**Hand-over note: unmanned helicopter for coastal patrol**

I visited a service company that flies survey and watch patrols off the coast and builds its own field equipment. They want an unmanned helicopter that takes off from a small ship's deck, carries a camera for hours and lands back on it. They plan ten a year. Their own fitters will assemble and repair it, so bearings and seals must be standard catalogue sizes.

What they need:

- Take-off mass no more than 200 kg, with 30 kg of payload, the camera included.
- Four hours of patrol with that payload.
- It burns kerosene, the only fuel the ships carry.
- Main rotor no wider than 3.7 m, because of the deck rails.
- With the main blades off, it goes into a load bay 4.0 m long, 1.1 m wide and 1.3 m high.
- It touches down at 1 m/s at full mass without damage.
- If the engine stops in flight, the rotors must keep turning so that it can still be steered down.
- The deck crew must be able to stop the engine from outside the rotor's reach, even when the data link is dead.
- It hovers on a 35 °C day, and lives in rain and salt spray.

The camera is theirs already: a 7 kg turret with a 200 mm ball, held by four M5 screws on a 120 mm circle, running on 28 V. It must hang underneath and look down. All other equipment on board should use the same 28 V.

They asked that damage to one area should not scrap the aircraft. Structure, drive and materials are ours to choose.

---

**What 200 kg asks of the rotor**

At 200 kg the rotor lifts 1,962 N. A 3.3 m disc has 8.55 m², so the ideal hover power is 19 kW; at a realistic efficiency of 65 % that is 29 kW. The full 3.7 m would save about 2 kW of ideal power, but it pushes the tail 200 mm further aft and adds boom and blade mass. I stay at 3.3 m. The anti-torque rotor needs about 4 kW (8 N m at 4,725 rpm), which makes 33 kW. A bought two-stroke twin of 41 kW on heavy fuel covers it on a standard day. At 35 °C the air is 6.5 % thinner: the engine gives about 38 kW and the rotors need 34, before the generator's 1.2 kW and the drive's losses. Whether that is enough must be worked out from the maker's hot-day power.

Two coaxial rotors would remove the boom. They would also need nested shafts, a second head and controls carried past the lower rotor. One two-blade teetering rotor and a tail rotor have fewer parts to make ten times a year.

Fuel burns off, so it must sit at the mast. Two tanks flank it, each 440 mm long and centred on the mast fore and aft, holding about 54 litres together when filled to 95 %. The engine goes ahead of the mast, the electronics behind it, and the camera half sunk in the belly. Its plate hangs on four rubber mounts rated at 650 N each, because the full 30 kg there puts 490 N on each in a landing at an estimated 6.7 g.

**A frame that fitters can repair**

A composite monocoque would be lighter, but needs moulds and skilled repair. I choose two lattice side plates of 6.35 mm 6061, cut by laser, with inner faces 220 mm apart. The gearbox case bolts between them and is part of the frame. The skins carry only air loads, the fins and small fittings: 2.6 mm ASA, thermoformed over plugs, so their sides need draft. Fins, shell brackets and formers are printed in PA12, which needs no tooling. The price of this choice is mass.

**From 6,300 to 1,050 rpm**

The ratio is 6 : 1. In one bevel pair with a 15-tooth pinion of module 4, the wheel would be 360 mm across and would not fit between the plates. So a toothed belt takes 2 : 1 (32 to 64 teeth) and the bevels 3 : 1, with a 180 mm wheel. The engine's 62 N m becomes 372 N m at the mast, before the tail takes its share.

The belt pulls with 62 N m / 40.7 mm = 1.5 kN, plus its pretension. The engine stands on rubber, which would let the centres creep. A journal on the engine's pulley therefore runs in its own bearing, and a jack bolt spreads that from the gearbox.

The main pulley sits on three sprag freewheels of 138 N m each, against 124 N m from the engine. One would barely carry the mean torque, and a twin pulses. They let both rotors overrun a stopped engine, because the tail drive leaves the gearbox behind them.

For the tail, a long shaft would need hanger bearings and a gearbox at its end. I use a bought 1 : 1 angle gearbox, a short belt and a long belt. The long one runs inside a carbon tube, 100 mm outside and 96 inside, which holds its centres and carries the tail rotor. The boom's skin is a fairing whose formers slide on that tube.

**Holding a blade**

Each blade with its grip pulls about 36 kN: roughly 3 kg m times (110 rad/s)². Two fitted M10 bolts in double shear see 36,000 / (4 × 78.5) = 115 MPa. The 12 mm pin that holds each spindle in the hub sees 36,000 / (2 × 113) = 159 MPa. Both are hardened steel. The spar is a 6063 extrusion, untwisted and of constant section, so every length is alike; light PA12 pockets are bonded behind it. Grips and hub are milled and turned 7075; mast, spindles and blade straps are 42CrMo4.

The hub teeters on a 20 mm pin. At full power its bushes take 372 N m / 52 mm = 7.2 kN each, or 17 MPa on 20 × 21.5 mm. The pitch horns end on the teeter axis, so teetering does not change pitch.

Two hardened 6 mm dowels, 28 mm apart, take each horn's shear into its grip, because friction under a screw holds only about 2 kN. If one horn took the whole 1 kN estimated for the swashplate, its inner dowel would carry 1,000 × 162 / 28 = 5.8 kN, or 205 MPa. The horn's neck of 14 × 24 mm would bend at 1,000 × 109 / 1,344 = 81 MPa, about 120 with the twist and before any local peak. A neck of 8 × 16 mm would bend at about 320.

Three servos move the swashplate. Each gives 12 N m on a 25 mm arm, or 480 N, so 1.4 kN together against an estimated 1 kN. That is enough only if they share it. With all of it on one horn, 67.5 mm out and in line with a servo rod at 88 mm, that servo would bear 1,000 / 3 × (1 + 2 × 67.5 / 88) = 845 N, more than even its 800 N peak. Stronger servos are needed before release, unless the measured loads prove lower. A fourth of the same type sets tail pitch. Flight loads on both must be measured.

**Heat, power and the stop circuit**

The radiator lies under the nose grille with two fans. Shedding 22 kW into 0.55 m³/s warms the air by about 35 K. It leaves through fifteen slots underneath, 0.077 m² in all. Thin stainless sheets close off the engine bay.

The generator gives 50 A at 28 V; all loads together take 43 A, or 51 A at the servos' peak, when the battery helps out. A relay feeds ignition and fuel pump. It opens from a mushroom switch on the body, or from a receiver with its own transmitter and band, which works with the data link dead. Most long leads and hoses run in 24 cushioned clips inside the side plates, clear of belts and coupling.

**Building it and getting back in**

The gearbox, swashplate and head are built on the bench. The side plates bolt to the case; then come engine and belt, harness, tanks and camera. The tail is built on its tube and goes on two pins and six M6 screws. One pin has a round hole and the other a slot, so tails interchange. The lower shells, landing gear, upper shells and blades follow. A belly hatch reaches the oil drain and fuel filter; a tail hatch reaches the long belt and tail servo.

**Check against the brief**

- *Mass, payload, four hours: missed.* I allowed 132 kg empty with the camera. My tally of the pieces is about 151 kg. Full tanks (43 kg) and the other 23 kg of payload make 217 kg. At 200 kg only 26 kg of fuel remains, about 3.3 hours of forward flight at an estimated 8 kg/h (20 kW × 0.4 kg/kWh), or 2 hours of hovering at 33 kW. For 4 × 8 = 32 kg of fuel the frame and shells must lose 6 kg, plus a reserve, and be checked again for strength; the 8 kg/h is still to be measured.
- *Rotor width: met*, 3.3 m of the 3.7 m allowed.
- *Load bay: met.* With blades off it is 3.61 m long with the tail rotor lying fore and aft, 0.96 m wide and about 1.17 m high, in a bay of 4.0 × 1.1 × 1.3 m.
- *Touchdown at 1 m/s: not shown yet.* The welded skid gear is its own spring. At an estimated 6.7 g each foot takes 3.3 kN; 363 mm out from the clamp that gives 222 MPa in the cross tube, against a minimum yield of 240. The vent hole is in the tube's side, where bending hardly stresses it; in the stretched underside it would see about 245 MPa, before any local peak. The 222 MPa leaves only 8 % on an estimated load, which a drop test must settle; above 7.2 g the cross tubes need a thicker wall. The welds at the tube's ends, 295 mm from the feet, see 222 × 295 / 363 = 180 MPa, but welded 6061-T6 yields at about 115. So the gear is welded with 4643 filler, which hardens with the tubes, and the whole of it is solution-treated, quenched and aged back to T6 before it is painted. At 2 m/s the gear bends and is replaced.
- *Rotors turn after engine failure: met* in the drive; the descent is to be tested.
- *Stop from outside the disc: met* in the circuit; its range is to be tested.
- *Kerosene, 28 V and the camera's screws: met.* The engine runs on heavy fuel, one 28 V bus feeds everything but the starter, which has its own cable from the battery, and the camera's plate has four holes for M5 on a 120 mm circle.
- *35 °C hover, rain and salt: to be tested.*
- *Catalogue bearings and seals: met* for rolling bearings, shaft seals and O-rings, and for the two foam seals, which are cut from stock sheet. The sump needs no gasket: it is set on liquid sealant. *Missed* for the swashplate's guide sleeve and the tail's bronze sliding sleeve, which are made to drawing; will the buyer accept the two sleeves? The tail's belts, 584 and 3,408 mm, must be confirmed as stock lengths.
- *Repair by area: met* for shells, tail and gear, which come off separately.

Other weak spots: the two rotors pass 43 mm apart in plan, and how much of that the bending of tail and blades takes up has to be worked out. A touchdown more than about 7.5° tail-low strikes the lower fin, which ends 210 mm above the deck so that it touches before the tail rotor would, at about 9°. Reaching down to 115 mm, it would strike at 4°. The deck's motion must still be measured against the 7.5°, and a flight test must show that the fin, a quarter smaller for it, steadies the tail. The pitch horns' margin in fatigue rests on the estimated 1 kN, which measured loads must confirm. The swashplate's steel ball slides on an anodised sleeve, whose wear must be tested. The tube's first bending mode, estimated at 26 Hz between the rotor's 17.5 and 35, needs a shake test, and the press fits of teeter pin, grip bearings and freewheels need proving.

The model that follows doesn't have the lighter frame and shells or the stronger servos yet; its release waits for them, for the open sums and tests and for the buyer's answer on the sleeves.

design.py (build123d, millimetres) builds the pieces and their assembly, and ends with product, the parts list, where each made piece names the folder of its shop programs. Its other words: bodies: what moves as one, the first standing still; joins: how the copies of a body hold; joints: a tree, each at 0 in the pose drawn; stops: copies that meet at the end of a range; loops: pins that close a linkage; couples: gears, screws, belts and cables; cables: drawn only; order: each copy with the way it comes from, and how far; show: about six seconds of the product at work; yearly: how many are made in a year; spec: the ratings, loads, sizes and flows of such a product; drives: what moves each axis; tools: tool points with their payload; balances: it walks, flies, swims or balances; unit: two parts of one bought reducer or screw. Part 1 of 7:

FILE: design.py
"""Unmanned tactical helicopter, 200 kg class. x to port, y aft, z up; the mast stands on x = y = 0."""
import math
from bisect import bisect
from collections import defaultdict
from contextlib import contextmanager
from functools import cache

from build123d import *


def sind(a):
    return math.sin(math.radians(a))


def cosd(a):
    return math.cos(math.radians(a))


def tand(a):
    return math.tan(math.radians(a))


def polar(r, a):
    return r * cosd(a), r * sind(a)


def bolt_circle(pcd, count, start=0):
    return [polar(pcd / 2, start + 360 * k / count) for k in range(count)]


def corners(a, b):
    return [(-a, -b), (a, -b), (a, b), (-a, b)]


def frame(at, z, x=None):
    """A place with its z axis along z."""
    return Plane(origin=at, z_dir=z, x_dir=x).location


def solve(f, low, high):
    """Where f changes its sign."""
    for _ in range(50):
        mid = (low + high) / 2
        low, high = (mid, high) if (f(mid) > 0) == (f(low) > 0) else (low, mid)
    return low


# ---------------------------------------------------------------- sketches and features that many pieces share
X, Y, Z = Vector(1, 0, 0), Vector(0, 1, 0), Vector(0, 0, 1)
UP = (Align.CENTER, Align.CENTER, Align.MIN)
PITCH = {3: 0.5, 4: 0.7, 5: 0.8, 6: 1, 8: 1.25, 10: 1.5, 12: 1.75}
CLEAR = {3: 3.4, 4: 4.5, 5: 5.5, 6: 6.6, 8: 9, 10: 11}
TAP_DRILL = {3: 2.5, 4: 3.3, 5: 4.2, 6: 5, 8: 6.8, 10: 8.5, 12: 10.2}
KEYWAY = {5: (3, 2.3), 6: (3.5, 2.8), 8: (4, 3.3), 10: (5, 3.3)}  # DIN 6885: depth in the shaft and in the hub
LOW_KEY = (8, 5, 3.1, 2)  # DIN 6885-3: width, height, and the same two depths
CIRCLIPS = {25: (23.9, 1.3, 1.2, 3, 4.4, 2), 30: (28.6, 1.6, 1.5, 3.5, 5, 2), 40: (37.5, 1.85, 1.75, 4.4, 6, 2.5)}  # DIN 471: groove, its width, thickness, back, lug, eye
LEAD = 0.5  # lead-in chamfer
THROUGH = 600


def half_section(*points):
    """The section of a turned piece, from (diameter, z) or (diameter, z, chamfer)."""
    spots, ring = [Vector(p[0] / 2, 0, p[1]) for p in points], []
    for k, (p, spot) in enumerate(zip(points, spots)):
        sides = (spots[k - 1], spots[(k + 1) % len(spots)])
        ring += [spot + (side - spot).normalized() * p[2] for side in sides] if len(p) > 2 else [spot]
    return Face(Wire.make_polygon(ring))


def ring_section(bore, outside, high, low=0, edge=0.3):
    return half_section((bore, low, edge), (outside, low, edge), (outside, high, edge), (bore, high, edge))


def outline(points, radius=0, on=Plane.XY):
    """A flat face from (u, v) or (u, v, corner radius)."""
    spots, edges, arcs = [Vector(p[0], p[1]) for p in points], [], []
    for k, (p, spot) in enumerate(zip(points, spots)):
        r = p[2] if len(p) > 2 else radius
        a, b = (spots[k - 1] - spot).normalized(), (spots[(k + 1) % len(spots)] - spot).normalized()
        half = a.get_angle(b) / 2
        arcs.append((spot + a * (r / tand(half)), spot + (a + b).normalized() * (r / sind(half) - r), spot + b * (r / tand(half))) if r else (spot, None, spot))
    for (start, mid, end), after in zip(arcs, arcs[1:] + arcs[:1]):
        edges += [Edge.make_three_point_arc(start, mid, end)] if mid else []
        edges += [Edge.make_line(end, after[0])] if (after[0] - end).length > 1e-6 else []
    face = Face(Wire(edges))
    return on * (face if face.normal_at().Z > 0 else -face)


def holes(spots, d, depth=None, on=Plane.XY):
    """Plain holes into the face that lies in the plane; without a depth, right through."""
    with Locations(*[on.location * Pos(*s) for s in spots]):
        Cylinder(d / 2, THROUGH * 2, mode=Mode.SUBTRACT) if depth is None else Cylinder(d / 2, depth, align=(Align.CENTER, Align.CENTER, Align.MAX), mode=Mode.SUBTRACT)


def tapped(spots, size, depth, on=Plane.XY):
    """Blind threads into the face that lies in the plane, drilled three pitches deeper."""
    core, floor = TAP_DRILL[size], depth + 3 * PITCH[size]
    tool = Solid.revolve(half_section((0, 0), (size, 0), (size, -depth), (core, -depth), (core, -floor), (0, -floor - core / 2 / tand(59))), 360, Axis.Z)
    add([on.location * Pos(*s) * tool for s in spots], mode=Mode.SUBTRACT)


def reamed(spots, d, depth, on=Plane.XY):
    """Blind holes for pins, drilled two millimetres deeper than the reamer goes."""
    core = math.floor(10 * d - 2) / 10
    tool = Solid.revolve(half_section((0, 0), (d, 0), (d, -depth), (core, -depth), (core, -depth - 2), (0, -depth - 2 - core / 2 / tand(59))), 360, Axis.Z)
    add([on.location * Pos(*s) * tool for s in spots], mode=Mode.SUBTRACT)


def rod(start, way, d, length, mode=Mode.ADD):
    with Locations(frame(start, way)):
        Cylinder(d / 2, length, align=UP, mode=mode)


def block(xs, ys, zs, mode=Mode.ADD, radius=0):
    """A box between two values on each axis, with its upright edges rounded."""
    extrude(outline([(xs[0], ys[0]), (xs[1], ys[0]), (xs[1], ys[1]), (xs[0], ys[1])], radius, Plane.XY.offset(zs[0])), zs[1] - zs[0], dir=Z, mode=mode)


def key_seat(d, width, length, z, angle=0, deep=None):
    """A round-ended seat in a shaft along z."""
    side = Plane((*polar(d / 2 - (deep or KEYWAY[width][0]), angle), z), x_dir=Z, z_dir=(*polar(1, angle), 0))
    extrude(outline(corners(length / 2, width / 2), width / 2, side), d, dir=side.z_dir, mode=Mode.SUBTRACT)


def keyway(d, width, way=1, deep=None):
    """A keyway through a hub, toward +x or -x."""
    block((0, way * (d / 2 + (deep or KEYWAY[width][1]))), (-width / 2, width / 2), (-200, 200), Mode.SUBTRACT)


# ---------------------------------------------------------------- skin
# The fuselage is faceted: crown, shoulder, side, bilge and belly meet in four soft creases a side.
# Rows: y, crown z, then half width and z of the creases A (top), B (upper chine), C (lower chine), D (belly edge), keel z.
SKIN = [
    (-1176, 616, 114, 612, 140, 598, 139, 556, 118, 545, 542),
    (-1135, 644, 128, 638, 162, 617, 161, 551, 136, 538, 534),
    (-1046, 683, 152, 676, 195, 661, 196, 551, 170, 532, 525),
    (-900, 753, 168, 744, 238, 722, 239, 569, 210, 529, 497),
    (-750, 824, 176, 813, 268, 769, 271, 600, 231, 517, 446),
    (-620, 884, 174, 868, 287, 799, 293, 624, 242, 498, 400),
    (-450, 947, 156, 920, 305, 831, 315, 646, 250, 464, 354),
    (-250, 1001, 144, 957, 318, 859, 330, 667, 254, 422, 329),
    (0, 1034, 140, 984, 322, 871, 334, 686, 251, 378, 324),
    (250, 1029, 136, 990, 311, 861, 320, 684, 240, 358, 324),
    (480, 994, 120, 968, 280, 832, 282, 666, 218, 350, 326),
    (680, 942, 100, 921, 233, 798, 231, 642, 188, 352, 332),
    (900, 862, 78, 845, 169, 726, 169, 610, 141, 374, 356),
    (1150, 770, 58, 757, 112, 665, 113, 576, 91, 426, 414),
    (1400, 716, 46, 706, 80, 636, 81, 556, 58, 488, 479),
    (1750, 694, 38, 686, 63, 639, 64, 548, 39, 519, 512),
    (2050, 683, 34, 677, 57, 642, 58, 549, 35, 524, 518),
    (2200, 671, 30, 665, 53, 641, 54, 556, 32, 533, 528),
    (2274, 652, 25, 647, 44, 629, 45, 572, 26, 554, 550),
]
SKIN_T = 2.6  # wall of the shells
BOND, SEAM_BOND, SHUT_LINE = 0.1, 0.15, 0.5  # glue lines under the skin and between the boom's halves; gap between two shells
END_L, END_IN, END_OUT = 14, 6, 6  # the blunt nose and tail: length of the rounding, how far it draws in, and ends past the table
NOSE_Y, TAIL_Y = SKIN[0][0] - END_OUT, SKIN[-1][0] + END_OUT
CREASE = (20, 14, 14, 24)  # how far the creases A to D are rounded off
DRAFT, RIDGE, NOSE_RAKE = 4.5, 1.5, 10  # the formed shells leave their tools
SEAM_Z, SEAM_SLOPE = 712, 6.3  # the seam under the mast, and its rise aft in degrees
SEAM = Plane((0, 0, SEAM_Z), x_dir=X, z_dir=(0, -sind(SEAM_SLOPE), cosd(SEAM_SLOPE)))
CHIN_END, HOOD_END, TAIL_START = -650, 36, 560  # joints of the shells along the seam


def seam_z(y):
    return SEAM_Z + y * tand(SEAM_SLOPE)


@cache
def skin_row(y):
    """The row at y, on smooth curves through the table that never overshoot it."""
    k = min(max(bisect([r[0] for r in SKIN], y) - 1, 0), len(SKIN) - 2)

    def rate(i, c):
        spans = [(SKIN[j + 1][0] - SKIN[j][0], SKIN[j + 1][c] - SKIN[j][c]) for j in (i - 1, i) if 0 <= j < len(SKIN) - 1]
        (g, p), (h, q) = [(run, rise / run) for run, rise in (spans[0], spans[-1])]
        return 3 * (g + h) / ((g + 2 * h) / p + (2 * g + h) / q) if p * q > 0 else 0

    h = SKIN[k + 1][0] - SKIN[k][0]
    t = (y - SKIN[k][0]) / h
    return [(1 + 2 * t) * (1 - t) ** 2 * SKIN[k][c] + t * (1 - t) ** 2 * h * rate(k, c) + t * t * (3 - 2 * t) * SKIN[k + 1][c] + t * t * (t - 1) * h * rate(k + 1, c) for c in range(1, 11)]


def skin_poles(y):
    """The port half of a section, crown to keel: the ends and poles of ten arcs."""
    top, *wz, keel = skin_row(y)
    a, b, c, d = [Vector(wz[k], y, wz[k + 1]) for k in (0, 2, 4, 6)]
    aft = min(max((y - TAIL_START - 40) / 400, 0), 1)  # behind the joint the seam fades into the side
    aft = aft * aft * (3 - 2 * aft)
    level = (1 - aft) * seam_z(min(y, TAIL_START + 40)) + aft * (b.Z + c.Z) / 2 - (1 - aft) * max(skin_row(TAIL_START + 40)[4] - b.Z, 0) * (y > TAIL_START + 40)
    lean = tand(DRAFT) * (1 - 0.7 * aft)
    s = Vector(math.log(math.exp(b.X + lean * (b.Z - level)) + math.exp(c.X + lean * (level - c.Z))), y, level)

    def swell(p, q, by):
        return (p + q) / 2 + Vector(p.Z - q.Z, 0, q.X - p.X) * by

    def crease(before, at, after, reach):
        ends = [at + (p - at).normalized() * reach * math.tanh(0.7 * (p - at).length / reach) for p in (before, after)]
        return [ends[0], at, ends[1], after]

    crown, belly = Vector(a.X / 2, y, top - a.X / 2 * tand(RIDGE)), Vector(0.68 * d.X, y, keel + 0.68 * d.X * tand(RIDGE))
    shoulder, upper, lower, bilge = swell(a, b, 0.04), (b + 3 * s) / 4, (c + 3 * s) / 4, swell(c, d, 0.025)
    return [Vector(0, y, top), crown, *crease(crown, a, shoulder, CREASE[0]), *crease(shoulder, b, upper, CREASE[1]), s, lower,
            *crease(lower, c, bilge, CREASE[2]), *crease(bilge, d, belly, CREASE[3]), Vector(0, y, keel)]


def skin_section(y, wall, side=0):
    """A closed section, drawn in by the wall square to the surface; side 1 or -1 ends just past the seam."""
    poles, fore, aft = skin_poles(y), skin_poles(y - 1), skin_poles(y + 1)
    out = [Vector(p.Z - q.Z, 0, q.X - p.X).normalized() for p, q in zip(poles, poles[1:])]
    end, steep = [max(1 - (min(y - NOSE_Y, TAIL_Y - y) - ahead) / END_L, 0) for ahead in (0, 0.7 * wall)]
    slopes = [abs((aft[k] - fore[k] + aft[k + 1] - fore[k + 1]).dot(n)) / 4 + 3 * END_IN / END_L * steep ** 2 for k, n in enumerate(out)]
    deep = [END_IN * end ** 3 + wall * math.hypot(1, slope) for slope in slopes]
    port = [poles[0] - Z * deep[0]]
    port += [p - (m + n) / (1 + m.dot(n)) * (g + h) / 2 for p, m, n, g, h in zip(poles[1:], out, out[1:], deep, deep[1:])]
    port += [poles[-1] + Z * deep[-1]]
    if side:
        port[10] += (port[10] - port[10 - side]).normalized() * (3 + wall)
        port = port[:11] if side > 0 else port[:9:-1]
    rake = tand(NOSE_RAKE) * math.exp((NOSE_Y - y) / 60) * (side < 0)
    port = [p + Y * rake * (seam_z(y) - p.Z) for p in port]
    starboard = [Vector(-p.X, p.Y, p.Z) for p in port[::-1]]
    arcs = [[Edge.make_bezier(*half[k:k + 3]) for k in range(0, len(half) - 1, 2)] for half in (port, starboard)]
    return Wire(arcs[0] + ([Edge.make_line(port[-1], starboard[0])] if side else []) + arcs[1])


def stations(first, last, step):
    count = round((last - first) / step)
    return [first + (last - first) * k / count for k in range(count + 1)]


END_STATIONS = (0, 2.5, 5.5, 9, 14, 21, 31, 45, 64, 90, 126, 174)


@cache
def fore_body(side, wall=0):
    """The fuselage ahead of the tail joint, above (1) or below (-1) the seam."""
    ys = [NOSE_Y + wall + d for d in END_STATIONS] + stations(NOSE_Y + 230, TAIL_START + 60, 70)
    return Solid.make_loft([skin_section(y + wall * (y == ys[-1]), wall, side) for y in ys])


@cache
def tail_body(wall=0):
    ys = stations(TAIL_START - 60, TAIL_Y - 230, 65) + [TAIL_Y - wall - d for d in END_STATIONS[::-1]]
    stern = TAIL_Y - 0.3 - wall
    plan = [(-400, 0), (400, 0), (400, stern - 400 * tand(RIDGE)), (0, stern), (-400, stern - 400 * tand(RIDGE))]
    return Solid.make_loft([skin_section(y - wall * (y == ys[0]), wall) for y in ys]) & Solid.extrude(outline(plan), Z * 1200)


# ---------------------------------------------------------------- shells, grilles and fins
NOSE_WINDOW = [(-165, -626, 877), (-130, -1050, 677), (130, -1050, 677), (165, -626, 877)]
SHOULDER_WINDOW = [(285, -326, 868), (168, -342, 931), (179, -534, 887), (264, -545, 832)]
WINDOW_R = {"nose": 20, "shoulder": 14}
GRILLE_T, MESH_D, MESH_PITCH = 0.91, {"nose": 9, "shoulder": 6}, {"nose": 12, "shoulder": 8.5}
RIM_LAP, RIM_LEDGE = 8, 7
MAST_HOLE, TURRET_HOLE, EXHAUST_HOLE = 158, 216, 76
TURRET_AT, SILENCER_AT, TAILPIPE_Y = (0, 170, 312), (186, -452, 640), -345
# What the crew reaches with the shells on, in the port side and under the belly: a point inside, the way out, and the thread
FITTINGS = {"stop": ((0, 400, 560), X, 22), "master": ((0, 455, 600), X, 22), "charge": ((0, 455, 545), X, 16), "refuel": ((0, 300, 480), X, 22),
            "link": ((60, 490, 500), -Z, 16), "port vent": ((132, 300, 500), -Z, 16), "starboard vent": ((-132, 300, 500), -Z, 16)}
OUTLETS, OUTLET = {"chin": range(-1008, -680, 36), "belly": range(-596, -450, 36)}, (220, 24)  # the cooling air leaves underneath, through 0.077 m2
BELLY_HATCH, BELLY_HATCH_AT, BELLY_HATCH_SCREWS = (152, 206, 16), (0, -67, 327), corners(58, 94)  # under the gearbox's drain plug, the fuel filter and the refuelling valve
SHELL_SCREWS = [(-950, 16), (CHIN_END, 50), (-270, 45), (280, 20), (520, 20)]  # place along the seam, and how far under it
SHELL_SCREW_UP, SHELL_SCREW_PAIR = 20, 18
PLATE_X, PLATE_T = 110, 6.35  # inner face and thickness of the side plates
PLATE_OUT = PLATE_X + PLATE_T
LEG_Y, SADDLE_T, SADDLE_W = (-245, 385), 26, 90
SADDLE_X = PLATE_X - SADDLE_T / 2
TAIL_AT = Vector(0, 2058, 611)
TAIL_ROD_AT, GUIDE_AT = (42.5, 30), (49, 0)  # aft of the tail shaft and above it
TYPE_PLATE = (45, 548, 120, 68)  # y, z, length and height of the plate on the starboard side


def inset(points, by):
    """A convex polygon drawn in on all sides."""
    spots = [Vector(p[0], p[1]) for p in points]
    ways = [((spots[k - 1] - p).normalized(), (spots[(k + 1) % len(spots)] - p).normalized()) for k, p in enumerate(spots)]
    return [tuple(p + (a + b) * (by / sind(a.get_angle(b))))[:2] for p, (a, b) in zip(spots, ways)]


def on_seam(point):
    return tuple(SEAM.to_local_coords(Vector(point)))[:2]


def skin_spot(side, start, way):
    """A plane that touches the skin where a ray from inside leaves it."""
    hits = fore_body(side).find_intersection_points(Axis(start, way))
    point, normal = max(hits, key=lambda hit: hit[0].dot(way))
    return Plane(point, z_dir=normal if normal.dot(way) > 0 else -normal)


@cache
def shell_spots(station, hand=1):
    """Where the shells are screwed to one bracket: (side of the seam, place along it, plane)."""
    y, under = SHELL_SCREWS[station]
    lower = [y - SHELL_SCREW_PAIR, y + SHELL_SCREW_PAIR] if y == CHIN_END else [y]
    return [(side, v, skin_spot(side, SEAM.from_local_coords((0, v, w)), X * hand)) for side, v, w in [(1, y, SHELL_SCREW_UP)] + [(-1, v, -under) for v in lower]]


@cache
def fitting_spot(name):
    return skin_spot(-1, *FITTINGS[name][:2])


def fitting_holes(name):
    return [(fitting_spot(kind), size + 0.5) for kind, (*_, size) in FITTINGS.items() if name == "belly"]


@cache
def shell_holes(side, first, last):
    """The screw holes of one shell, as planes of the aircraft."""
    return [spot for k in range(len(SHELL_SCREWS)) for hand in (1, -1) for s, v, spot in shell_spots(k, hand) if s == side and first < v < last]


def window_points(kind, hand=1):
    return [on_seam((hand * x, y, z)) for x, y, z in (NOSE_WINDOW if kind == "nose" else SHOULDER_WINDOW)]


def round_opening(point, d):
    return Face(Wire.make_circle(d / 2, Plane((*on_seam(point), 0))))


def slot_opening(point, wide, long, radius):
    u, v = on_seam(point)
    return outline([(u + a, v + b) for a, b in corners(wide / 2, long / 2)], radius)


def shell_openings(name):
    """What the router cuts out of a shell, seen square to the seam."""
    if name == "hood":
        return [outline(window_points("nose"), WINDOW_R["nose"]), *[outline(window_points("shoulder", hand), WINDOW_R["shoulder"]) for hand in (1, -1)], *shell_openings("cowl")]
    if name == "cowl":
        return [round_opening((0, 0, 1026), MAST_HOLE)]
    outlets = [slot_opening((0, y, 500), *OUTLET, OUTLET[1] / 2) for y in OUTLETS[name]]
    if name == "chin":
        return outlets
    saddles = [slot_opening((hand * SADDLE_X, y, 340), SADDLE_T + 8, SADDLE_W + 16, 6) for hand in (1, -1) for y in LEG_Y]
    return [round_opening((*TURRET_AT[:2], 328), TURRET_HOLE), round_opening((SILENCER_AT[0], TAILPIPE_Y, 385), EXHAUST_HOLE), slot_opening(BELLY_HATCH_AT, *BELLY_HATCH), *saddles, *outlets]


SHELLS = {"hood": (1, -1300, HOOD_END), "cowl": (1, HOOD_END, TAIL_START), "chin": (-1, -1300, CHIN_END), "belly": (-1, CHIN_END, TAIL_START)}


def shell_place(side):
    """A shell lies on its rim, with z the way it leaves its tool."""
    return SEAM.location * Rot(0, 0 if side > 0 else 180, 0)


@cache
def fore_shell(side):
    return fore_body(side) - fore_body(side, SKIN_T)


def shell(name):
    side, first, last = SHELLS[name]
    own, flip = shell_place(side).inverse(), Rot(0, 0 if side > 0 else 180, 0)
    spots = shell_holes(side, first, last)
    cuts = [Solid.extrude(flip * opening, Z * 600).moved(Pos(0, 0, 20)) for opening in shell_openings(name)]
    cuts += [Solid.make_cylinder(d / 2, 10, spot.offset(-6)).moved(own) for spot, d in [(s, CLEAR[5]) for s in spots] + fitting_holes(name)]
    with BuildPart() as part:
        add(fore_shell(side).moved(own))
        block((-400, 400), (first + SHUT_LINE / 2, last - SHUT_LINE / 2), (SHUT_LINE / 2, 600), Mode.INTERSECT)
        add(cuts, mode=Mode.SUBTRACT)
    return part.part


def make_hood():
    return shell("hood")


def make_cowl():
    return shell("cowl")


def make_chin():
    return shell("chin")


def make_belly():
    return shell("belly")


BOOM_HOLES = [((0, 0), 32), (TAIL_ROD_AT, 28), (GUIDE_AT, 20)]  # shaft, pitch rod and guide pin, on the port side, with room for the skin to grow
BOOM_SPLIT, BOOM_END, SPLICE = 1290, 2400, 16  # the starboard half is spliced on the mid former, so that its hatch can be routed
BOOMS = {"port boom": (1, TAIL_START, BOOM_END), "starboard boom": (-1, TAIL_START, BOOM_SPLIT), "starboard tail": (-1, BOOM_SPLIT, BOOM_END)}
HATCH_Y, HATCH_Z, HATCH_R, HATCH_LEDGE = (2004, 2208), (560, 640), 14, 7  # to change the long belt and the tail servo
HATCH_INSERT, SUNK_HEAD = (5, 6, 9), (8.96, 2.48)  # the insert's diameter, length and hole depth; the head of ISO 10642 M4
HATCH_RAIL = (40, 8)  # a rail stiffens the skin above and below the opening: its face from the centre line and its height


def hatch_outline(grow, x=0):
    (a, b), (c, d) = [(low - grow, high + grow) for low, high in (HATCH_Y, HATCH_Z)]
    return outline([(a, c), (b, c), (b, d), (a, d)], HATCH_R + grow, SIDE.offset(x))


def hatch_prism(grow):
    return Solid.extrude(hatch_outline(grow, -20), X * -60)


@cache
def hatch_spots():
    hits = [max(tail_body().find_intersection_points(Axis((0, y, sum(HATCH_Z) / 2), -X)), key=lambda hit: -hit[0].X) for y in (HATCH_Y[0] + 9, HATCH_Y[1] - 9)]
    return [Plane(point, z_dir=normal if normal.X < 0 else -normal) for point, normal in hits]


def boom_place(hand):
    """A half of the boom lies on its rim, with y along the seam."""
    return SEAM.location * Rot(0, 90 * hand, 0)


@cache
def tail_shell():
    return tail_body() - tail_body(SKIN_T)


def boom_piece(name):
    hand, first, last = BOOMS[name]
    own = boom_place(hand).inverse()
    with BuildPart() as part:
        add(tail_shell().moved(own))
        block((-700, 700), (first + SHUT_LINE / 2, last - SHUT_LINE / 2), (SEAM_BOND / 2, 400), Mode.INTERSECT)
        if name == "port boom":
            add([Solid.make_cylinder(d / 2, 40, Plane(TAIL_AT + (40, *at), z_dir=X)).moved(own) for at, d in BOOM_HOLES], mode=Mode.SUBTRACT)
        if name == "starboard tail":
            add(hatch_prism(0).moved(own), mode=Mode.SUBTRACT)
    return part.part


def countersink():
    head, high = SUNK_HEAD
    return Solid.revolve(half_section((0, 2), (head + 0.2, 2), (head + 0.2, 0), (CLEAR[4], -high + (CLEAR[4] - 4.2) / 2), (CLEAR[4], -6), (0, -6)), 360, Axis.Z)


def make_tail_hatch():
    own = Pos(0, -TAIL_AT.Y, -TAIL_AT.Z)
    with BuildPart() as part:
        add((tail_shell() & hatch_prism(-SHUT_LINE)).moved(own))
        add([own * spot.location * countersink() for spot in hatch_spots()], mode=Mode.SUBTRACT)
    return part.part


def belly_prism(grow):
    wide, long, radius = BELLY_HATCH
    return Solid.extrude(SEAM.offset(-300) * slot_opening(BELLY_HATCH_AT, wide + 2 * grow, long + 2 * grow, radius + grow), SEAM.z_dir * -120)


@cache
def belly_spots():
    u, v = on_seam(BELLY_HATCH_AT)
    return [skin_spot(-1, SEAM.from_local_coords((u + a, v + b, -300)), -SEAM.z_dir) for a, b in BELLY_HATCH_SCREWS]


def make_belly_hatch():
    own = Pos(*BELLY_HATCH_AT).inverse()
    with BuildPart() as part:
        add((fore_shell(-1) & belly_prism(-SHUT_LINE)).moved(own))
        add([own * spot.location * countersink() for spot in belly_spots()], mode=Mode.SUBTRACT)
    return part.part


def make_hatch_frame():
    """Bonded inside the belly, with a ledge and four bosses for the hatch"""
    own, room = Pos(*BELLY_HATCH_AT).inverse(), fore_body(-1, SKIN_T + BOND)
    ledge = ((belly_prism(HATCH_LEDGE + 3) - belly_prism(-HATCH_LEDGE)) & room) - room.moved(Pos(0, 0, 3.5))
    with BuildPart() as part:
        add(ledge.moved(own))
        add([(Solid.make_cylinder(5.5, 14, spot.offset(-14)) & room).moved(own) for spot in belly_spots()])
        for spot in belly_spots():
            rod(spot.origin - Vector(BELLY_HATCH_AT), -spot.z_dir, HATCH_INSERT[0], SKIN_T + HATCH_INSERT[2], Mode.SUBTRACT)
    return part.part


def make_port_boom():
    return boom_piece("port boom")


def make_starboard_boom():
    return boom_piece("starboard boom")


def make_starboard_tail():
    return boom_piece("starboard tail")


@cache
def grille_plane(kind):
    """The flat seat of a grille, just under the lowest corner of its window."""
    spots = [skin_spot(1, SEAM.from_local_coords((*p, 5)), SEAM.z_dir).origin for p in inset(window_points(kind), 4)]
    normal = (spots[2] - spots[0]).cross(spots[3] - spots[1]).normalized()
    normal *= math.copysign(1, normal.Z)
    middle = sum(spots, Vector()) / 4
    return Plane(middle + normal * (min((p - middle).dot(normal) for p in spots) - 3), x_dir=Y.cross(normal), z_dir=normal)


def grille_points(kind, by):
    plane = grille_plane(kind)
    return [tuple(plane.to_local_coords(plane.intersect(Axis(SEAM.from_local_coords((*p, 0)), SEAM.z_dir))))[:2] for p in inset(window_points(kind), by)]


def grille(kind):
    edge, pitch = grille_points(kind, 1.2), MESH_PITCH[kind]
    field = outline(inset(edge, RIM_LEDGE + MESH_D[kind] / 2 - 2), WINDOW_R[kind])
    grid = [((i + j % 2 / 2) * pitch, j * pitch * sind(60)) for j in range(-26, 27) for i in range(-15, 15)]
    mesh = [Wire.make_circle(MESH_D[kind] / 2, Plane((*p, 0))) for p in grid if field.is_inside((*p, 0))]
    with BuildPart() as part:
        extrude(Face(outline(edge, WINDOW_R[kind] + 1).outer_wire(), mesh), GRILLE_T, dir=Z, clean=False)
    return part.part


def make_nose_grille():
    return grille("nose")


def make_shoulder_grille():
    return grille("shoulder")


@cache
def grille_rim(kind):
    """A frame that is bonded under the window, with a ledge for the grille"""
    plane, points, r = grille_plane(kind), window_points(kind), WINDOW_R[kind]

    def prism(by):
        return Solid.extrude(outline(inset(points, by), r - by, SEAM), SEAM.z_dir * 400)

    def layer(low, high):
        return plane.location * Pos(0, 0, low) * Solid.make_box(700, 700, high - low, Plane((-350, -350, 0)))

    lap = ((prism(-RIM_LAP) - prism(0)) & layer(-14, 60)) & fore_body(1, SKIN_T + BOND)
    ledge = (prism(0.6) - prism(RIM_LEDGE)) & layer(-13, 0)
    floor = (prism(-RIM_LAP / 2) - prism(RIM_LEDGE / 2)) & layer(-14, -11)
    with BuildPart() as part:
        add([plane.to_local_coords(s) for s in (lap, ledge, floor)])
    return part.part


def nose_rim(keep):
    with BuildPart() as part:
        add(grille_rim("nose"))
        split(bisect_by=Plane.XZ, keep=keep)
    return part.part


def make_nose_rim_front():
    return nose_rim(Keep.TOP)


def make_nose_rim_rear():
    return nose_rim(Keep.BOTTOM)


def make_port_shoulder_rim():
    return grille_rim("shoulder")


def mirrored(piece, about=Plane.YZ):
    with BuildPart() as part:
        add(piece)
        mirror(about=about, mode=Mode.REPLACE)
    return part.part


def make_starboard_shoulder_rim():
    return mirrored(grille_rim("shoulder"))


# The engine draws outside air through the starboard shoulder grille. The duct lifts off with the hood, and its foam ring presses on the filter's inlet
DUCT_AT, DUCT_BORE, DUCT_FLANGE, DUCT_WALL, DUCT_SEAL = (-185, SILENCER_AT[1], SILENCER_AT[2] + 80), 60, 84, 1.8, (8, 5.5)  # the foam free and squeezed


def make_intake_duct():
    seat, foot = grille_plane("shoulder").offset(-14 - BOND), Vector(-DUCT_AT[0], *DUCT_AT[1:])

    def mouth(by, drop):
        on = seat.offset(-drop)
        spots = [on.to_local_coords(on.intersect(Axis(SEAM.from_local_coords((*p, 0)), SEAM.z_dir))) for p in inset(window_points("shoulder"), by)]
        return outline([(p.X, p.Y) for p in spots], WINDOW_R["shoulder"] - by, on).moved(Pos(-foot))

    def neck(half, z):
        return outline(corners(-half, -half), half - 6, Plane.XY.offset(z))

    with BuildPart() as part:
        Cylinder(DUCT_FLANGE / 2, DUCT_WALL, align=UP)
        extrude(mouth(-RIM_LAP + 2, 0), DUCT_WALL, dir=-seat.z_dir)
        loft([neck(DUCT_BORE / 2 + DUCT_WALL, DUCT_WALL), mouth(3 - DUCT_WALL, DUCT_WALL)], ruled=True)
        loft([neck(DUCT_BORE / 2, 0), neck(DUCT_BORE / 2, DUCT_WALL), mouth(3, DUCT_WALL), mouth(3, 0)], ruled=True, mode=Mode.SUBTRACT)
    return mirrored(part.part)


def make_duct_seal():
    return flat_ring(DUCT_BORE + 5, DUCT_FLANGE, DUCT_SEAL[0], [], 0)


def type_plate_plane():
    spot = skin_spot(-1, (0, *TYPE_PLATE[:2]), -X)
    return Plane(spot.origin, x_dir=Z.cross(spot.z_dir), z_dir=spot.z_dir)


def make_type_plate():
    with BuildPart() as part:
        extrude(outline(corners(TYPE_PLATE[2] / 2, TYPE_PLATE[3] / 2), 4, Plane.XY.offset(3)), 12, dir=-Z)
        add(type_plate_plane().to_local_coords(fore_body(-1, -BOND)), mode=Mode.SUBTRACT)
    return part.part


# Fins, as rows of z, leading edge, trailing edge and thickness.
UPPER_FIN = [(650, 1790, 2262, 26), (690, 1826, 2244, 24), (725, 1876, 2229, 21), (760, 1940, 2216, 18), (790, 2012, 2205, 14), (812, 2082, 2197, 10), (826, 2142, 2192, 6), (831, 2172, 2190, 3)]
LOWER_FIN = [(545, 1890, 2212, 26), (479, 1930, 2218, 23), (409, 1982, 2226, 20), (339, 2038, 2235, 17), (269, 2094, 2242, 13), (237, 2120, 2232, 10), (219, 2140, 2208, 7), (210, 2158, 2182, 3)]  # touches the deck at 7.5 degrees tail-low, before the tail rotor
FIN_WALL, SEAM_RELIEF = 2, 5  # the root is relieved over the bead of the boom's glued seam
UPPER_FIN_AT, LOWER_FIN_AT = Pos(0, 2040, 740) * Rot(0, 0, 35), Pos(0, 2080, 320) * Rot(0, 32, 0)  # as they lie in the printer


def naca(x, thick):
    """Half the thickness of a symmetric four-digit aerofoil of chord 1."""
    return 5 * thick * (0.2969 * math.sqrt(x) - 0.126 * x - 0.3516 * x ** 2 + 0.2843 * x ** 3 - 0.1036 * x ** 4)


def aerofoil(chord, thick, blunt=1.0, count=12):
    """Points of one side, from the nose: (distance aft, half thickness)."""
    steps = [1 - cosd(90 * k / count) for k in range(count + 1)]
    return [(x * chord, naca(x, thick) + x * blunt / 2) for x in steps]


def foil_wire(points, place):
    """A closed section through one side's points and their mirror images."""
    ring = [place(u, v) for u, v in points[:0:-1]] + [place(u, -v) for u, v in points]
    return Wire([Edge.make_spline(ring, parameters=list(range(len(ring)))), Edge.make_line(ring[-1], ring[0])])


def fin(rows, hollow, at):
    def body(rows):
        return Solid.make_loft([foil_wire(aerofoil(last - first, thick, 1.6), lambda u, v: Vector(v, first + u, z)) for z, first, last, thick in rows])

    out = math.copysign(3, rows[0][0] - rows[1][0])
    room = [(z + out * (k == 0), first + 14, first + 0.74 * (last - first), thick - 2 * FIN_WALL - 1) for k, (z, first, last, thick) in enumerate(rows[:hollow])]
    seam = tail_body(-1) & Pos(-SEAM_RELIEF / 2, TAIL_START, 0) * Solid.make_box(SEAM_RELIEF, TAIL_Y, 1000)
    with BuildPart() as part:
        add((body(rows[:hollow]) + body(rows[hollow - 1:]) - body(room) - tail_body(-2 * BOND) - seam).moved(at.inverse()))
    return part.part


def make_upper_fin():
    return fin(UPPER_FIN, 5, UPPER_FIN_AT)


def make_lower_fin():
    return fin(LOWER_FIN, 5, LOWER_FIN_AT)


# ---------------------------------------------------------------- landing gear
TUBE_D, SKID_CAP_T = 42, 3.04
TUBE_WALL = {"skid": 3, "tip": 3, "shin": 3, "thigh": 6, "cross": 6}  # thick where the welded shoulder takes a landing; the whole gear is brought back to T6 after welding
SKID_X, SKID_Y, TIP_L, TIP_ANGLE = 460, (-440, 580), 88, 27
KNEE, SHOULDER = (360, 207), (165, 300)  # x and z of the leg's two mitres
COPE_LAND, VENT_D = 7, 4
FOOT = (SKID_X, TUBE_D / 2)
SHIN_ANGLE, THIGH_ANGLE = [math.degrees(math.atan2(b[1] - a[1], a[0] - b[0])) for a, b in ((FOOT, KNEE), (KNEE, SHOULDER))]
# Each tube: from, to, and the mitres at its start and end.
TUBES = {"skid": (0, SKID_Y[1] - SKID_Y[0], TIP_ANGLE / 2, -TIP_ANGLE / 2), "tip": (0, TIP_L, TIP_ANGLE / 2, 0),
         "shin": (COPE_LAND, math.dist(FOOT, KNEE), 0, (THIGH_ANGLE - SHIN_ANGLE) / 2),
         "thigh": (0, math.dist(KNEE, SHOULDER), (SHIN_ANGLE - THIGH_ANGLE) / 2, -THIGH_ANGLE / 2), "cross": (0, 2 * SHOULDER[0], THIGH_ANGLE / 2, -THIGH_ANGLE / 2)}
SKID_VENTS = [y - SKID_Y[0] for y in LEG_Y]
# At 2 m/s the cross tubes bend and take the energy, at 8.6 g. Rubber liners damp it, and keep the clamps from notching the tubes.
CLAMP_SCREW, CLAMP_BORE, LINER_D, SADDLE_TOP, SADDLE_BOLTS = 36, 54, 55.6, 112, [(-16, 98), (16, 98)]


def mitred_tube(kind):
    first, last, start, end = TUBES[kind]
    for d, mode in ((TUBE_D, Mode.ADD), (TUBE_D - 2 * TUBE_WALL[kind], Mode.SUBTRACT)):
        rod((first - TUBE_D, 0, 0), X, d, last - first + 2 * TUBE_D, mode)
    split(bisect_by=Plane((first, 0, 0), z_dir=(1, -tand(start), 0)))
    split(bisect_by=Plane((last, 0, 0), z_dir=(-1, tand(end), 0)))


def make_skid():
    with BuildPart() as part:
        mitred_tube("skid")
        for x in SKID_VENTS:
            rod((x, 0, 0), (0, sind(SHIN_ANGLE), cosd(SHIN_ANGLE)), VENT_D, TUBE_D, Mode.SUBTRACT)
    return part.part


def make_skid_tip():
    with BuildPart() as part:
        mitred_tube("tip")
    return part.part


def make_skid_cap():
    with BuildPart() as part:
        Cylinder(TUBE_D / 2, SKID_CAP_T, align=UP)
    return part.part


def make_lower_leg():
    with BuildPart() as part:
        mitred_tube("shin")
        holes([(0, 0)], TUBE_D + 0.2)
    return part.part


def make_upper_leg():
    with BuildPart() as part:
        mitred_tube("thigh")
    return part.part


def make_cross_tube():
    with BuildPart() as part:
        mitred_tube("cross")
        rod((SHOULDER[0], 0, 0), Z, VENT_D, TUBE_D, Mode.SUBTRACT)  # in the side, clear of the bending stress
    return part.part


def make_saddle():
    half = SADDLE_W / 2
    with BuildPart() as part:
        extrude(outline([(-half, 0), (half, 0), (half, 26, 6), (28, 42, 12), (28, SADDLE_TOP, 8), (-28, SADDLE_TOP, 8), (-28, 42, 12), (-half, 26, 6)]), SADDLE_T, dir=Z)
        holes([(0, 0)], CLAMP_BORE)
        extrude([outline([(s * 12.5 + u, 61 + v) for u, v in corners(8.5, 25)], 6) for s in (1, -1)], SADDLE_T, dir=Z, mode=Mode.SUBTRACT)  # the web between them is part of the firewall
        holes(SADDLE_BOLTS, 8)
        tapped([(s * CLAMP_SCREW, SADDLE_T / 2) for s in (1, -1)], 8, 18, Plane.XZ)
    return part.part


CLAMP_EAR = 20


def make_saddle_cap():
    half = SADDLE_W / 2
    with BuildPart() as part:
        extrude(outline([(-half, 0), (-half, -CLAMP_EAR, 2), (-28, -CLAMP_EAR, 6), (-14, -34, 24), (14, -34, 24), (28, -CLAMP_EAR, 6), (half, -CLAMP_EAR, 2), (half, 0)]), SADDLE_T, dir=Z)
        holes([(0, 0)], CLAMP_BORE)
        holes([(s * CLAMP_SCREW, SADDLE_T / 2) for s in (1, -1)], CLEAR[8], on=Plane.XZ)
    return part.part


def make_gear_liner():
    """One of the two half shells in a clamp."""
    with BuildPart() as part:
        revolve(ring_section(TUBE_D + BOND, LINER_D, SADDLE_T, edge=LEAD), Axis.Z)
        split(bisect_by=Plane.XZ.offset(0.2))
    return part.part


# ---------------------------------------------------------------- frame
SIDE = Plane((0, 0, 0), x_dir=Y, z_dir=X)  # u aft, v up, w to port
INPUT_Z, CASE_BOLTS = 710, [(y, z) for y in (-40, 40) for z in (26, 46)]
FRAME_END, FRAME_T = 600, 6.35
REAR_FRAME_Y = FRAME_END + FRAME_T
CROSS_MEMBERS, CROSS_MEMBER_D = [(-985, 578), (-700, 496), (320, 388), (440, 782)], 16
BEARER_Y, BEARER, BEARER_BOLTS, MOUNT_X = (-560, -345), (50, 50, 5, 56), [(-16, -27), (16, -27)], 86  # the engine's angles: legs, wall, length
POST, POST_Z, POST_BOLTS = (30, 30, 4, 400), 600, (-130, 40, 130)  # the angles at the tail joint
JOINT_X, JOINT_SCREWS, FRAME_SCREWS, JOINT_PINS = PLATE_OUT + 17, (-153, 11, 175), (-85, 85), [(0, -182), (0, 182)]
JOINT_SLOT = (10, 8.04)  # the upper pin locates the tail; the lower one lies in a slot that points to it, and keeps the tail from turning
TRAY_T, TRAY_R, TRAY_FLANGE, TRAY_L, TRAY_BOLT = 1.9, 2, 26, 240, 16
FORE_TRAY_AT, AFT_TRAY_AT = (170, 503), (450, 444)
BRIDGE_L, BRIDGE_T, BRIDGE_BOLT, TRAY_BOLT_Y = 60, 15, 20, 90
ANGLE_BOX_Y, ANGLE_BOX, ANGLE_BOX_BACK = 304, (50, 80, 90), 45
BRIDGE_Z = INPUT_Z + ANGLE_BOX[2] / 2
BRIDGE_SCREWS = [(ANGLE_BOX_Y + s * BRIDGE_BOLT, BRIDGE_Z + BRIDGE_T / 2) for s in (1, -1)]
RADIATOR_AT, RADIATOR_LUGS = Pos(0, -838, 721) * Rot(24.4, 0, 0), [(-168, -48), (160, -43)]
BRACKET_FOOT_Z, BRACKET_FOOT = (582, 632, 680, 700, 745), (24, 37, 6)  # width, screws above and below the middle, thickness
BRACKET_WEB, BRACKET_SCREW_AFT = 10, (10, 0, 0, 10, 10)  # where the web rises, the screws stand beside it for the driver
STRAP_Y, STRAP_Z, PLATE_Z = 160, (390, 755), (372, 768)
FIREWALL_Y, FIREWALL_T, FIREWALL_Z = -247, 0.38, (420, 930)
FIREWALL_SCREWS = [(FIREWALL_Y + 13, z) for z in (440, 590, 740, 900)]
BULKHEAD_Z, BULKHEAD_BOLTS = (378, 576), [(-195, z) for z in (392, 494, 548)]
PUMP_AT, FILTER_AT, RECEIVER_AT, FOOT_PITCH = (380, 487), (-40, 494), (490, 487), 30
# The battery hangs outside the starboard plate and the data link outside the port one, each on three lugs: they come out with only the cowl off.
BATTERY_AT, BATTERY, BATTERY_LUGS = (420, 716), (170, 110, 96), [(-60, 62), (60, 62), (0, -62)]
LINK_AT, LINK, LINK_LUGS = (444, 729), (100, 84, 40), [(-36, 49), (36, 49), (0, -49)]
# Cushioned P-clips hold the long leads and hoses on the inside of the side plates, clear of the belts and the coupling
CLIP_W, CLIP_WALL, CLIP_TAB, CLIP_REACH, CLIP_SCREW = 9, 2, 1, 8, 4  # DIN 3016; the reach is from the bore's edge to the screw
LOW_CLIPS, HIGH_CLIPS = [(y, 597) for y in (370, 279, 154, 0, -154)], [(y, 635) for y in (404, 279, 123, 0, -123)]
SERVO_CLIP, ANTENNA_CLIP = [(113, 748)], [(236, 758)]
# Each row: its side, its bore, the way from the screw to the ring, and the screws from aft to fore.
CLIPS = {"power": (1, 17, Z, LOW_CLIPS[1:]), "fuel": (1, 16, Z, HIGH_CLIPS[:-1]), "fuel front": (1, 16, -Z, [(-135, 736)]), "port servo": (1, 10, Y, SERVO_CLIP), "port antenna": (1, 4, Y, ANTENNA_CLIP),
         "signal": (-1, 17, Z, HIGH_CLIPS[1:]), "oil": (-1, 16, Z, LOW_CLIPS), "starter": (-1, 12, Z, [(196, 545), (0, 545)]), "starboard servo": (-1, 10, Y, SERVO_CLIP), "starboard antenna": (-1, 4, Y, ANTENNA_CLIP)}
ENGINE_Y, MAIN_TEETH, BELT_PITCH, MAIN_BELT = -305, (32, 64), 8, 90


def pitch_radius(teeth):
    return teeth * BELT_PITCH / 2 / math.pi


def open_belt(c, teeth):
    small, large = map(pitch_radius, teeth)
    a = math.asin((large - small) / c)
    return 2 * c * math.cos(a) + small * (math.pi - 2 * a) + large * (math.pi + 2 * a)


CRANK_Z = INPUT_Z - solve(lambda c: open_belt(c, MAIN_TEETH) - MAIN_BELT * BELT_PITCH, 130, 250)
# The engine stands on rubber, and rocks at about 50 Hz, half its speed. The shims level it; the belt's pull goes through the stay behind its pulley.
ENGINE_FOOT, MOUNT_D, MOUNT_H, MOUNT_SHIM = (-30, -18), 40, 30, 2
BEARER_Z = CRANK_Z + ENGINE_FOOT[0] - MOUNT_H - MOUNT_SHIM
BEARER_HOLES = [(y + u, BEARER_Z + v) for y in BEARER_Y for u, v in BEARER_BOLTS]


def bracket_y(station):
    return round(SEAM.from_local_coords((0, SHELL_SCREWS[station][0], 0)).Y)


def bracket_screws():
    return [(bracket_y(k) + BRACKET_SCREW_AFT[k], z + s * BRACKET_FOOT[1]) for k, z in enumerate(BRACKET_FOOT_Z) for s in (1, -1)]


def plate_holes():
    """Holes of a side plate, by diameter; those of 5 are tapped."""
    lugs = [(RADIATOR_AT * Pos(0, *lug)).position for lug in RADIATOR_LUGS]
    trays = [(y + s * TRAY_BOLT_Y, z - TRAY_BOLT) for y, z in (FORE_TRAY_AT, AFT_TRAY_AT) for s in (1, -1)]
    return {CLEAR[8]: [(y, INPUT_Z + z) for y, z in CASE_BOLTS] + [(y + u, SHOULDER[1] + v) for y in LEG_Y for u, v in SADDLE_BOLTS],
            CLEAR[6]: CROSS_MEMBERS + BRIDGE_SCREWS + BEARER_HOLES + [(FRAME_END - 17, POST_Z + v) for v in POST_BOLTS] + [(p.Y, p.Z) for p in lugs],
            CLEAR[5]: trays + FIREWALL_SCREWS + BULKHEAD_BOLTS,
            CLEAR[CLIP_SCREW]: sorted({spot for *_, spots in CLIPS.values() for spot in spots}),
            5: bracket_screws() + [(s * STRAP_Y, z) for s in (1, -1) for z in STRAP_Z] + [(y + s * FOOT_PITCH, z) for y, z in (PUMP_AT, FILTER_AT, RECEIVER_AT) for s in (1, -1)]
            + sorted({(y + u, z + v) for (y, z), lugs in ((BATTERY_AT, BATTERY_LUGS), (LINK_AT, LINK_LUGS)) for u, v in lugs})}


PLATE_EDGE = [(FRAME_END, 400, 0), (FRAME_END, 800, 0), (255, 790), (225, PLATE_Z[1]), (-216, PLATE_Z[1]), (-222, 962, 4), (-250, 962, 4), (-262, PLATE_Z[1], 8), (-282, PLATE_Z[1], 8), (-282, 625), (-320, 575), (-600, 575), (-662, 762), (-690, 762), (-1005, 612), (-1005, 552), (-950, 530), (-600, 440), (-290, PLATE_Z[0]), (430, PLATE_Z[0])]
PLATE_WINDOWS = [[(-925, 550), (-735, 502), (-735, 540), (-820, 674), (-925, 626)], [(-715, 555), (-672, 520), (-672, 640), (-700, 728), (-796, 684)], [(-625, 492), (-520, 492), (-575, 552), (-625, 552)],
                 [(-548, 552), (-484, 482), (-420, 552)], [(-505, 443), (-390, 418), (-390, 552), (-460, 470)], [(-368, 500), (-290, 500), (-290, 552), (-368, 552)],
                 [(-210, 410), (-30, 410), (-120, 474), (-210, 474)], [(-90, 474), (0, 410), (90, 474)], [(30, 406), (250, 406), (250, 474), (120, 474)],
                 [(-222, 535), (-70, 720), (-222, 738)], [(-205, 514), (-11, 514), (-11, 712), (-42, 712)], [(11, 514), (205, 514), (42, 712), (11, 712)], [(262, 575), (262, 742), (70, 722), (222, 535)],
                 [(296, 535), (490, 752), (296, 745)], [(305, 504), (500, 504), (500, 722)], [(534, 504), (566, 504), (566, 765), (534, 765)], [(280, 446), (560, 446), (560, 472), (280, 472)]]


def make_side_plate():
    with BuildPart() as part:
        extrude(outline(PLATE_EDGE, 12), PLATE_T, dir=Z)
        extrude([outline(w, 8) for w in PLATE_WINDOWS], PLATE_T, dir=Z, mode=Mode.SUBTRACT)
        for d, spots in plate_holes().items():
            holes(spots, d)
    return part.part

def make_cross_member():
    with BuildPart() as part:
        revolve(half_section((0, -PLATE_X), (CROSS_MEMBER_D, -PLATE_X, LEAD), (CROSS_MEMBER_D, PLATE_X, LEAD), (0, PLATE_X)), Axis.Z)
        for way in (Z, -Z):
            tapped([(0, 0)], 6, 14, Plane(way * PLATE_X, z_dir=way))
    return part.part


def angle_bar(wide, high, wall, long):
    """Stock angle along z, its corner on the axis."""
    extrude(outline([(0, 0), (wide, 0), (wide, wall), (wall, wall), (wall, high), (0, high)], on=Plane.XY.offset(-long / 2)), long, dir=Z)


def make_engine_bearer():
    with BuildPart() as part:
        angle_bar(*BEARER)
        holes([(-v, u) for u, v in BEARER_BOLTS], CLEAR[6], on=Plane.YZ)
        holes([(PLATE_X - MOUNT_X, 0)], CLEAR[8], on=Plane.XZ)
    return part.part


def joint_post(hand):
    with BuildPart() as part:
        angle_bar(*POST)
        holes([(17, -hand * v) for v in POST_BOLTS], CLEAR[6], on=Plane.YZ)
        holes([(JOINT_X - PLATE_OUT, -hand * v) for v in JOINT_SCREWS], CLEAR[6], on=Plane.XZ)
        holes([(JOINT_X - PLATE_OUT, v) for v in FRAME_SCREWS], CLEAR[5], on=Plane.XZ)
    return part.part


def make_port_post():
    return joint_post(1)


def make_starboard_post():
    return joint_post(-1)


ACROSS = Plane((0, 0, 0), x_dir=X, z_dir=-Y)  # u to port, v up, w forward
CROSS_AT, CHEEK_X, CHEEK_T = (477, 620), 17, 12
# A carbon tube round the long belt carries the tail rotor and holds the belt's centres, hot or cold. Four struts brace it;
# it bends first at about 26 Hz, between the rotor's 17.5 and 35. The skin is only a fairing, whose formers slide on the tube.
TAIL_TUBE, TUBE_FLANGE, TUBE_SOCKET, TUBE_END_T, TUBE_SPIGOT = (96, 100), (150, 8), (107, 70), 10, 40
TAIL_ROOT_Y, TAIL_CHEEK_FRONT, TAIL_EAR = REAR_FRAME_Y + FRAME_T, 62, (28, 10)  # the ears' screws from the middle, and their thickness
TUBE_Y = (TAIL_ROOT_Y + TUBE_FLANGE[1], TAIL_AT.Y - TAIL_CHEEK_FRONT - TUBE_END_T)
FLANGE_SCREWS, CHEEK_SCREWS = bolt_circle(132, 4, 45), [(CHEEK_X + CHEEK_T / 2, v) for v in (-62, 62)]
COLLAR_Y, COLLAR_L, COLLAR_R, STRUT_W, STRUT_T, STRUT_FOOT = 1050, 20, 67, 15, 12, 16
STRUT_FEET = corners(JOINT_X, POST_Z + JOINT_SCREWS[2] - TAIL_AT.Z)
STRUT_ANGLES = [math.degrees(math.atan2(v, u)) for u, v in STRUT_FEET]
STRUT_RUN = (COLLAR_Y - TAIL_ROOT_Y - STRUT_FOOT, math.hypot(*STRUT_FEET[0]) - COLLAR_R)  # aft and inward
CLINCH_HOLE = {5: 6.4, 6: 8.7}
REAR_FRAME_EDGE = [(0, 945), (46, 938), (148, 794), (238, 738), (238, 642), (148, 580), (148, 428), (100, 366), (56, 342), (0, 338)]
REAR_FRAME_WINDOWS = [[(40, 430), (116, 430), (116, 580), (84, 570), (40, 524)], [(40, 698), (84, 652), (116, 642), (116, 768), (40, 768)], [(10, 796), (122, 796), (44, 906), (10, 906)], [(150, 606), (204, 644), (204, 736), (150, 770)]]
SHOES = {"crown": ((-60, 60), (908, 990), [(-30, 922), (30, 922)]), "keel": ((-70, 70), (310, 368), [(-40, 356), (40, 356)]), "side": ((206, 280), (640, 740), [(219, 662), (219, 718)])}
SHOE_L = 44
TAIL_PLUG_AT = (-80, 388)


def both(points):
    return [points, [(-p[0], *p[1:]) for p in points]]


def make_front_frame():
    with BuildPart() as part:
        extrude(outline(corners(PLATE_OUT + POST[0], POST[3] / 2), 10), FRAME_T, dir=Z)
        extrude(outline(corners(112, 170), 36), FRAME_T, dir=Z, mode=Mode.SUBTRACT)
        holes([(s * JOINT_X, v) for s in (1, -1) for v in JOINT_SCREWS], CLEAR[6])
        holes([(s * JOINT_X, v) for s in (1, -1) for v in FRAME_SCREWS], 5)
        holes([JOINT_PINS[1]], 8.03)
        with BuildSketch(), Locations(JOINT_PINS[0]):
            SlotOverall(*JOINT_SLOT, rotation=90)
        extrude(amount=FRAME_T, mode=Mode.SUBTRACT)
    return part.part


def make_rear_frame():
    with BuildPart() as part:
        extrude(outline(REAR_FRAME_EDGE + both(REAR_FRAME_EDGE)[1][-2:0:-1], 24), FRAME_T, dir=Z)
        windows = [w for half in REAR_FRAME_WINDOWS for w in both(half)] + [[(u, TAIL_AT.Z + v) for u, v in corners(14, 50)], *[[(u, z + v) for u, v in corners(22, 38)] for z in (482, 734)]]
        extrude([outline(w, 10) for w in windows], FRAME_T, dir=Z, mode=Mode.SUBTRACT)
        holes([(s * JOINT_X, POST_Z + JOINT_SCREWS[1]) for s in (1, -1)], CLINCH_HOLE[6])
        holes([(u, POST_Z + v) for u, v in JOINT_PINS], 8)
        holes([(u, TAIL_AT.Z + v) for u, v in STRUT_FEET + FLANGE_SCREWS + CHEEK_SCREWS], CLEAR[6])
        holes(SHOES["crown"][2] + SHOES["keel"][2] + sum(both(SHOES["side"][2]), []), CLEAR[5])
        holes([TAIL_PLUG_AT], 16.2)
    return part.part


def make_tail_tube():
    return sleeve(*TAIL_TUBE, TUBE_Y[1] - TUBE_Y[0])


def make_tube_flange():
    (bore, d), (across, thick), (outside, long) = TAIL_TUBE, TUBE_FLANGE, TUBE_SOCKET
    with BuildPart() as part:
        revolve(half_section((bore, 0, LEAD), (across, 0, LEAD), (across, thick, LEAD), (outside, thick, 2), (outside, long, LEAD), (d + 2 * BOND, long, LEAD), (d + 2 * BOND, thick), (bore, thick)), Axis.Z)
        holes([(u, -v) for u, v in FLANGE_SCREWS + CHEEK_SCREWS], CLEAR[6])
    return part.part


def make_tube_collar():
    face, tip = -STRUT_T / 2, COLLAR_R + 8
    lugs = [outline([(*swung(p[:2], a), p[2]) for p in ((45, face, 0), (45, face - 18, 0), (tip, face - 10, 3), (tip, face, 1))]) for a in STRUT_ANGLES]
    with BuildPart() as part:
        extrude(star(TUBE_SOCKET[0], lugs, 4), COLLAR_L / 2, both=True)
        holes([(0, 0)], TAIL_TUBE[1] + 2 * BOND)
        for a in STRUT_ANGLES:
            rod((*swung((COLLAR_R, face), a), 0), (*polar(1, a - 90), 0), 6, 16, Mode.SUBTRACT)  # M6
    return part.part


def make_tail_strut():
    """Its foot is the nut of a corner screw of the tail joint."""
    long, turn = math.hypot(*STRUT_RUN), 180 - math.degrees(math.atan2(STRUT_RUN[1], STRUT_RUN[0]))
    sole = Plane((*polar(STRUT_FOOT, turn), 0), x_dir=Z, z_dir=(*polar(1, turn), 0))
    with BuildPart() as part:
        extrude(Face(band_wire([(0, 0, STRUT_W / 2), (long, 0, STRUT_W / 2)], 0)), STRUT_T / 2, both=True)
        extrude(outline(corners(STRUT_T / 2, STRUT_W / 2), on=sole), STRUT_FOOT, dir=-sole.z_dir)
        holes([(long, 0)], 6.1)
        tapped([(0, 0)], 6, 15, sole)
    return part.part


def tube_end_section(hole=0):
    (bore, d), spigot = TAIL_TUBE, TAIL_TUBE[0] - 2 * BOND
    return half_section((hole, 0), (bore - 6, 0), (bore - 6, -TUBE_SPIGOT, LEAD), (spigot, -TUBE_SPIGOT, LEAD), (spigot, 0), (d, 0), (d, TUBE_END_T, LEAD), (hole, TUBE_END_T))


def make_tube_end():
    with BuildPart() as part:
        revolve(tube_end_section(), Axis.Z)
        extrude(outline(corners(14, 38), 8), TUBE_END_T, dir=Z, mode=Mode.SUBTRACT)
        holes(corners(CHEEK_X + CHEEK_T / 2, TAIL_EAR[0]), 5)  # M5
    return part.part


INSERT_HOLE = (6, 12)


@cache
def shoe(kind):
    """A hard point that is bonded into the boom and screwed to the rear frame."""
    across, high, screws = SHOES[kind]
    with BuildPart() as part:
        block(across, (0, SHOE_L), high)
        add(tail_body(SKIN_T + BOND).moved(Pos(0, -REAR_FRAME_Y - FRAME_T, 0)), mode=Mode.INTERSECT)
        pocket = Pos(across[0] + 4, INSERT_HOLE[1] + 2, high[0] + 4) * Solid.make_box(across[1] - across[0] - 8, SHOE_L, high[1] - high[0] - 8)
        add(tail_body(SKIN_T + 3.1).moved(Pos(0, -REAR_FRAME_Y - FRAME_T, 0)) & pocket, mode=Mode.SUBTRACT)
        holes(screws, *INSERT_HOLE, ACROSS)
    return part.part


def make_crown_shoe():
    return shoe("crown")


def make_keel_shoe():
    return shoe("keel")


def make_port_shoe():
    return shoe("side")


def make_starboard_shoe():
    return mirrored(shoe("side"))


MID_FORMER_Y, TAIL_FORMER_Y, FORMER_L, FORMER_WEB = 1300, 1950, 24, 5
COMPASS_AT, TAIL_SERVO_Z, TAIL_CHEEK_SCREWS, FORMER_CABLES, SERVO_PLATE_T = (0, 500), 5, (-12, 12), [(32, 540), (-66, 575), (-10, 538)], 4.76
SERVO_FACE = 23
TAIL_WEB_Y = TAIL_ROD_AT[0] + SERVO_FACE - SERVO_PLATE_T
SERVO_HOLES = [(u, v) for u in (-11, 40) for v in (-9, 9)]


def former(y, length, cables, ledges=(), ribs=()):
    """A web with a rim that is bonded into the boom, and a sleeve that slides on the tube. Ledges lie under the skin as the rim does; ribs stay solid."""
    own, web = Pos(0, -y, 0), Pos(-150, y, 400) * Solid.make_box(300, FORMER_WEB, 400)
    block((-150, 150), (0, length), (400, 800))
    for extra in (*ledges, *ribs):
        add(extra.moved(own))
    add(tail_body(SKIN_T + BOND).moved(own), mode=Mode.INTERSECT)
    add((tail_body(SKIN_T + 3.1) - web - list(ribs) if ribs else tail_body(SKIN_T + 3.1) - web).moved(own), mode=Mode.SUBTRACT)
    rod((0, 0, TAIL_AT.Z), Y, TAIL_TUBE[1] + 4.4, 16)
    holes([(0, TAIL_AT.Z)], TAIL_TUBE[1] + 0.4, 17, ACROSS)
    holes(cables, 16, FORMER_WEB, ACROSS)


def make_mid_former():
    splice = SEAM.location * Pos(-150, BOOM_SPLIT - SPLICE, -600) * Solid.make_box(146, 2 * SPLICE, 600)
    with BuildPart() as part:
        former(MID_FORMER_Y, FORMER_L, FORMER_CABLES[:2], [splice])
        holes([(COMPASS_AT[0] + s * 15, COMPASS_AT[1]) for s in (1, -1)], CLEAR[4], on=ACROSS)
    return part.part


def make_tail_former():
    y = TAIL_FORMER_Y
    bosses = [Solid.make_cylinder(5.5, 14, spot.offset(-14)) for spot in hatch_spots()]
    rails = [Pos(-HATCH_RAIL[0] - 40, y, z - HATCH_RAIL[1] / 2) * Solid.make_box(40, HATCH_Y[1] - HATCH_R - y, HATCH_RAIL[1]) for z in (HATCH_Z[0] - HATCH_LEDGE, HATCH_Z[1] + HATCH_LEDGE)]
    with BuildPart() as part:
        former(y, HATCH_Y[0] - y - 4, FORMER_CABLES[2:], [hatch_prism(HATCH_LEDGE + 2) - hatch_prism(-HATCH_LEDGE)], bosses + rails)
        for spot in hatch_spots():
            rod(spot.origin - Y * y, -spot.z_dir, HATCH_INSERT[0], SKIN_T + HATCH_INSERT[2], Mode.SUBTRACT)
    return part.part


def make_tail_servo_plate():
    with BuildPart() as part:
        extrude(outline([(u, TAIL_SERVO_Z - 14 + v) for u, v in corners(CHEEK_X + CHEEK_T, 33)], 5), SERVO_PLATE_T, dir=Z)
        holes([(s * (CHEEK_X + CHEEK_T / 2), v) for s in (1, -1) for v in TAIL_CHEEK_SCREWS], CLEAR[5])
        holes([(v, TAIL_SERVO_Z - u) for u, v in SERVO_HOLES], CLEAR[4])
        holes([(0, TAIL_SERVO_Z)], 14)
    return part.part
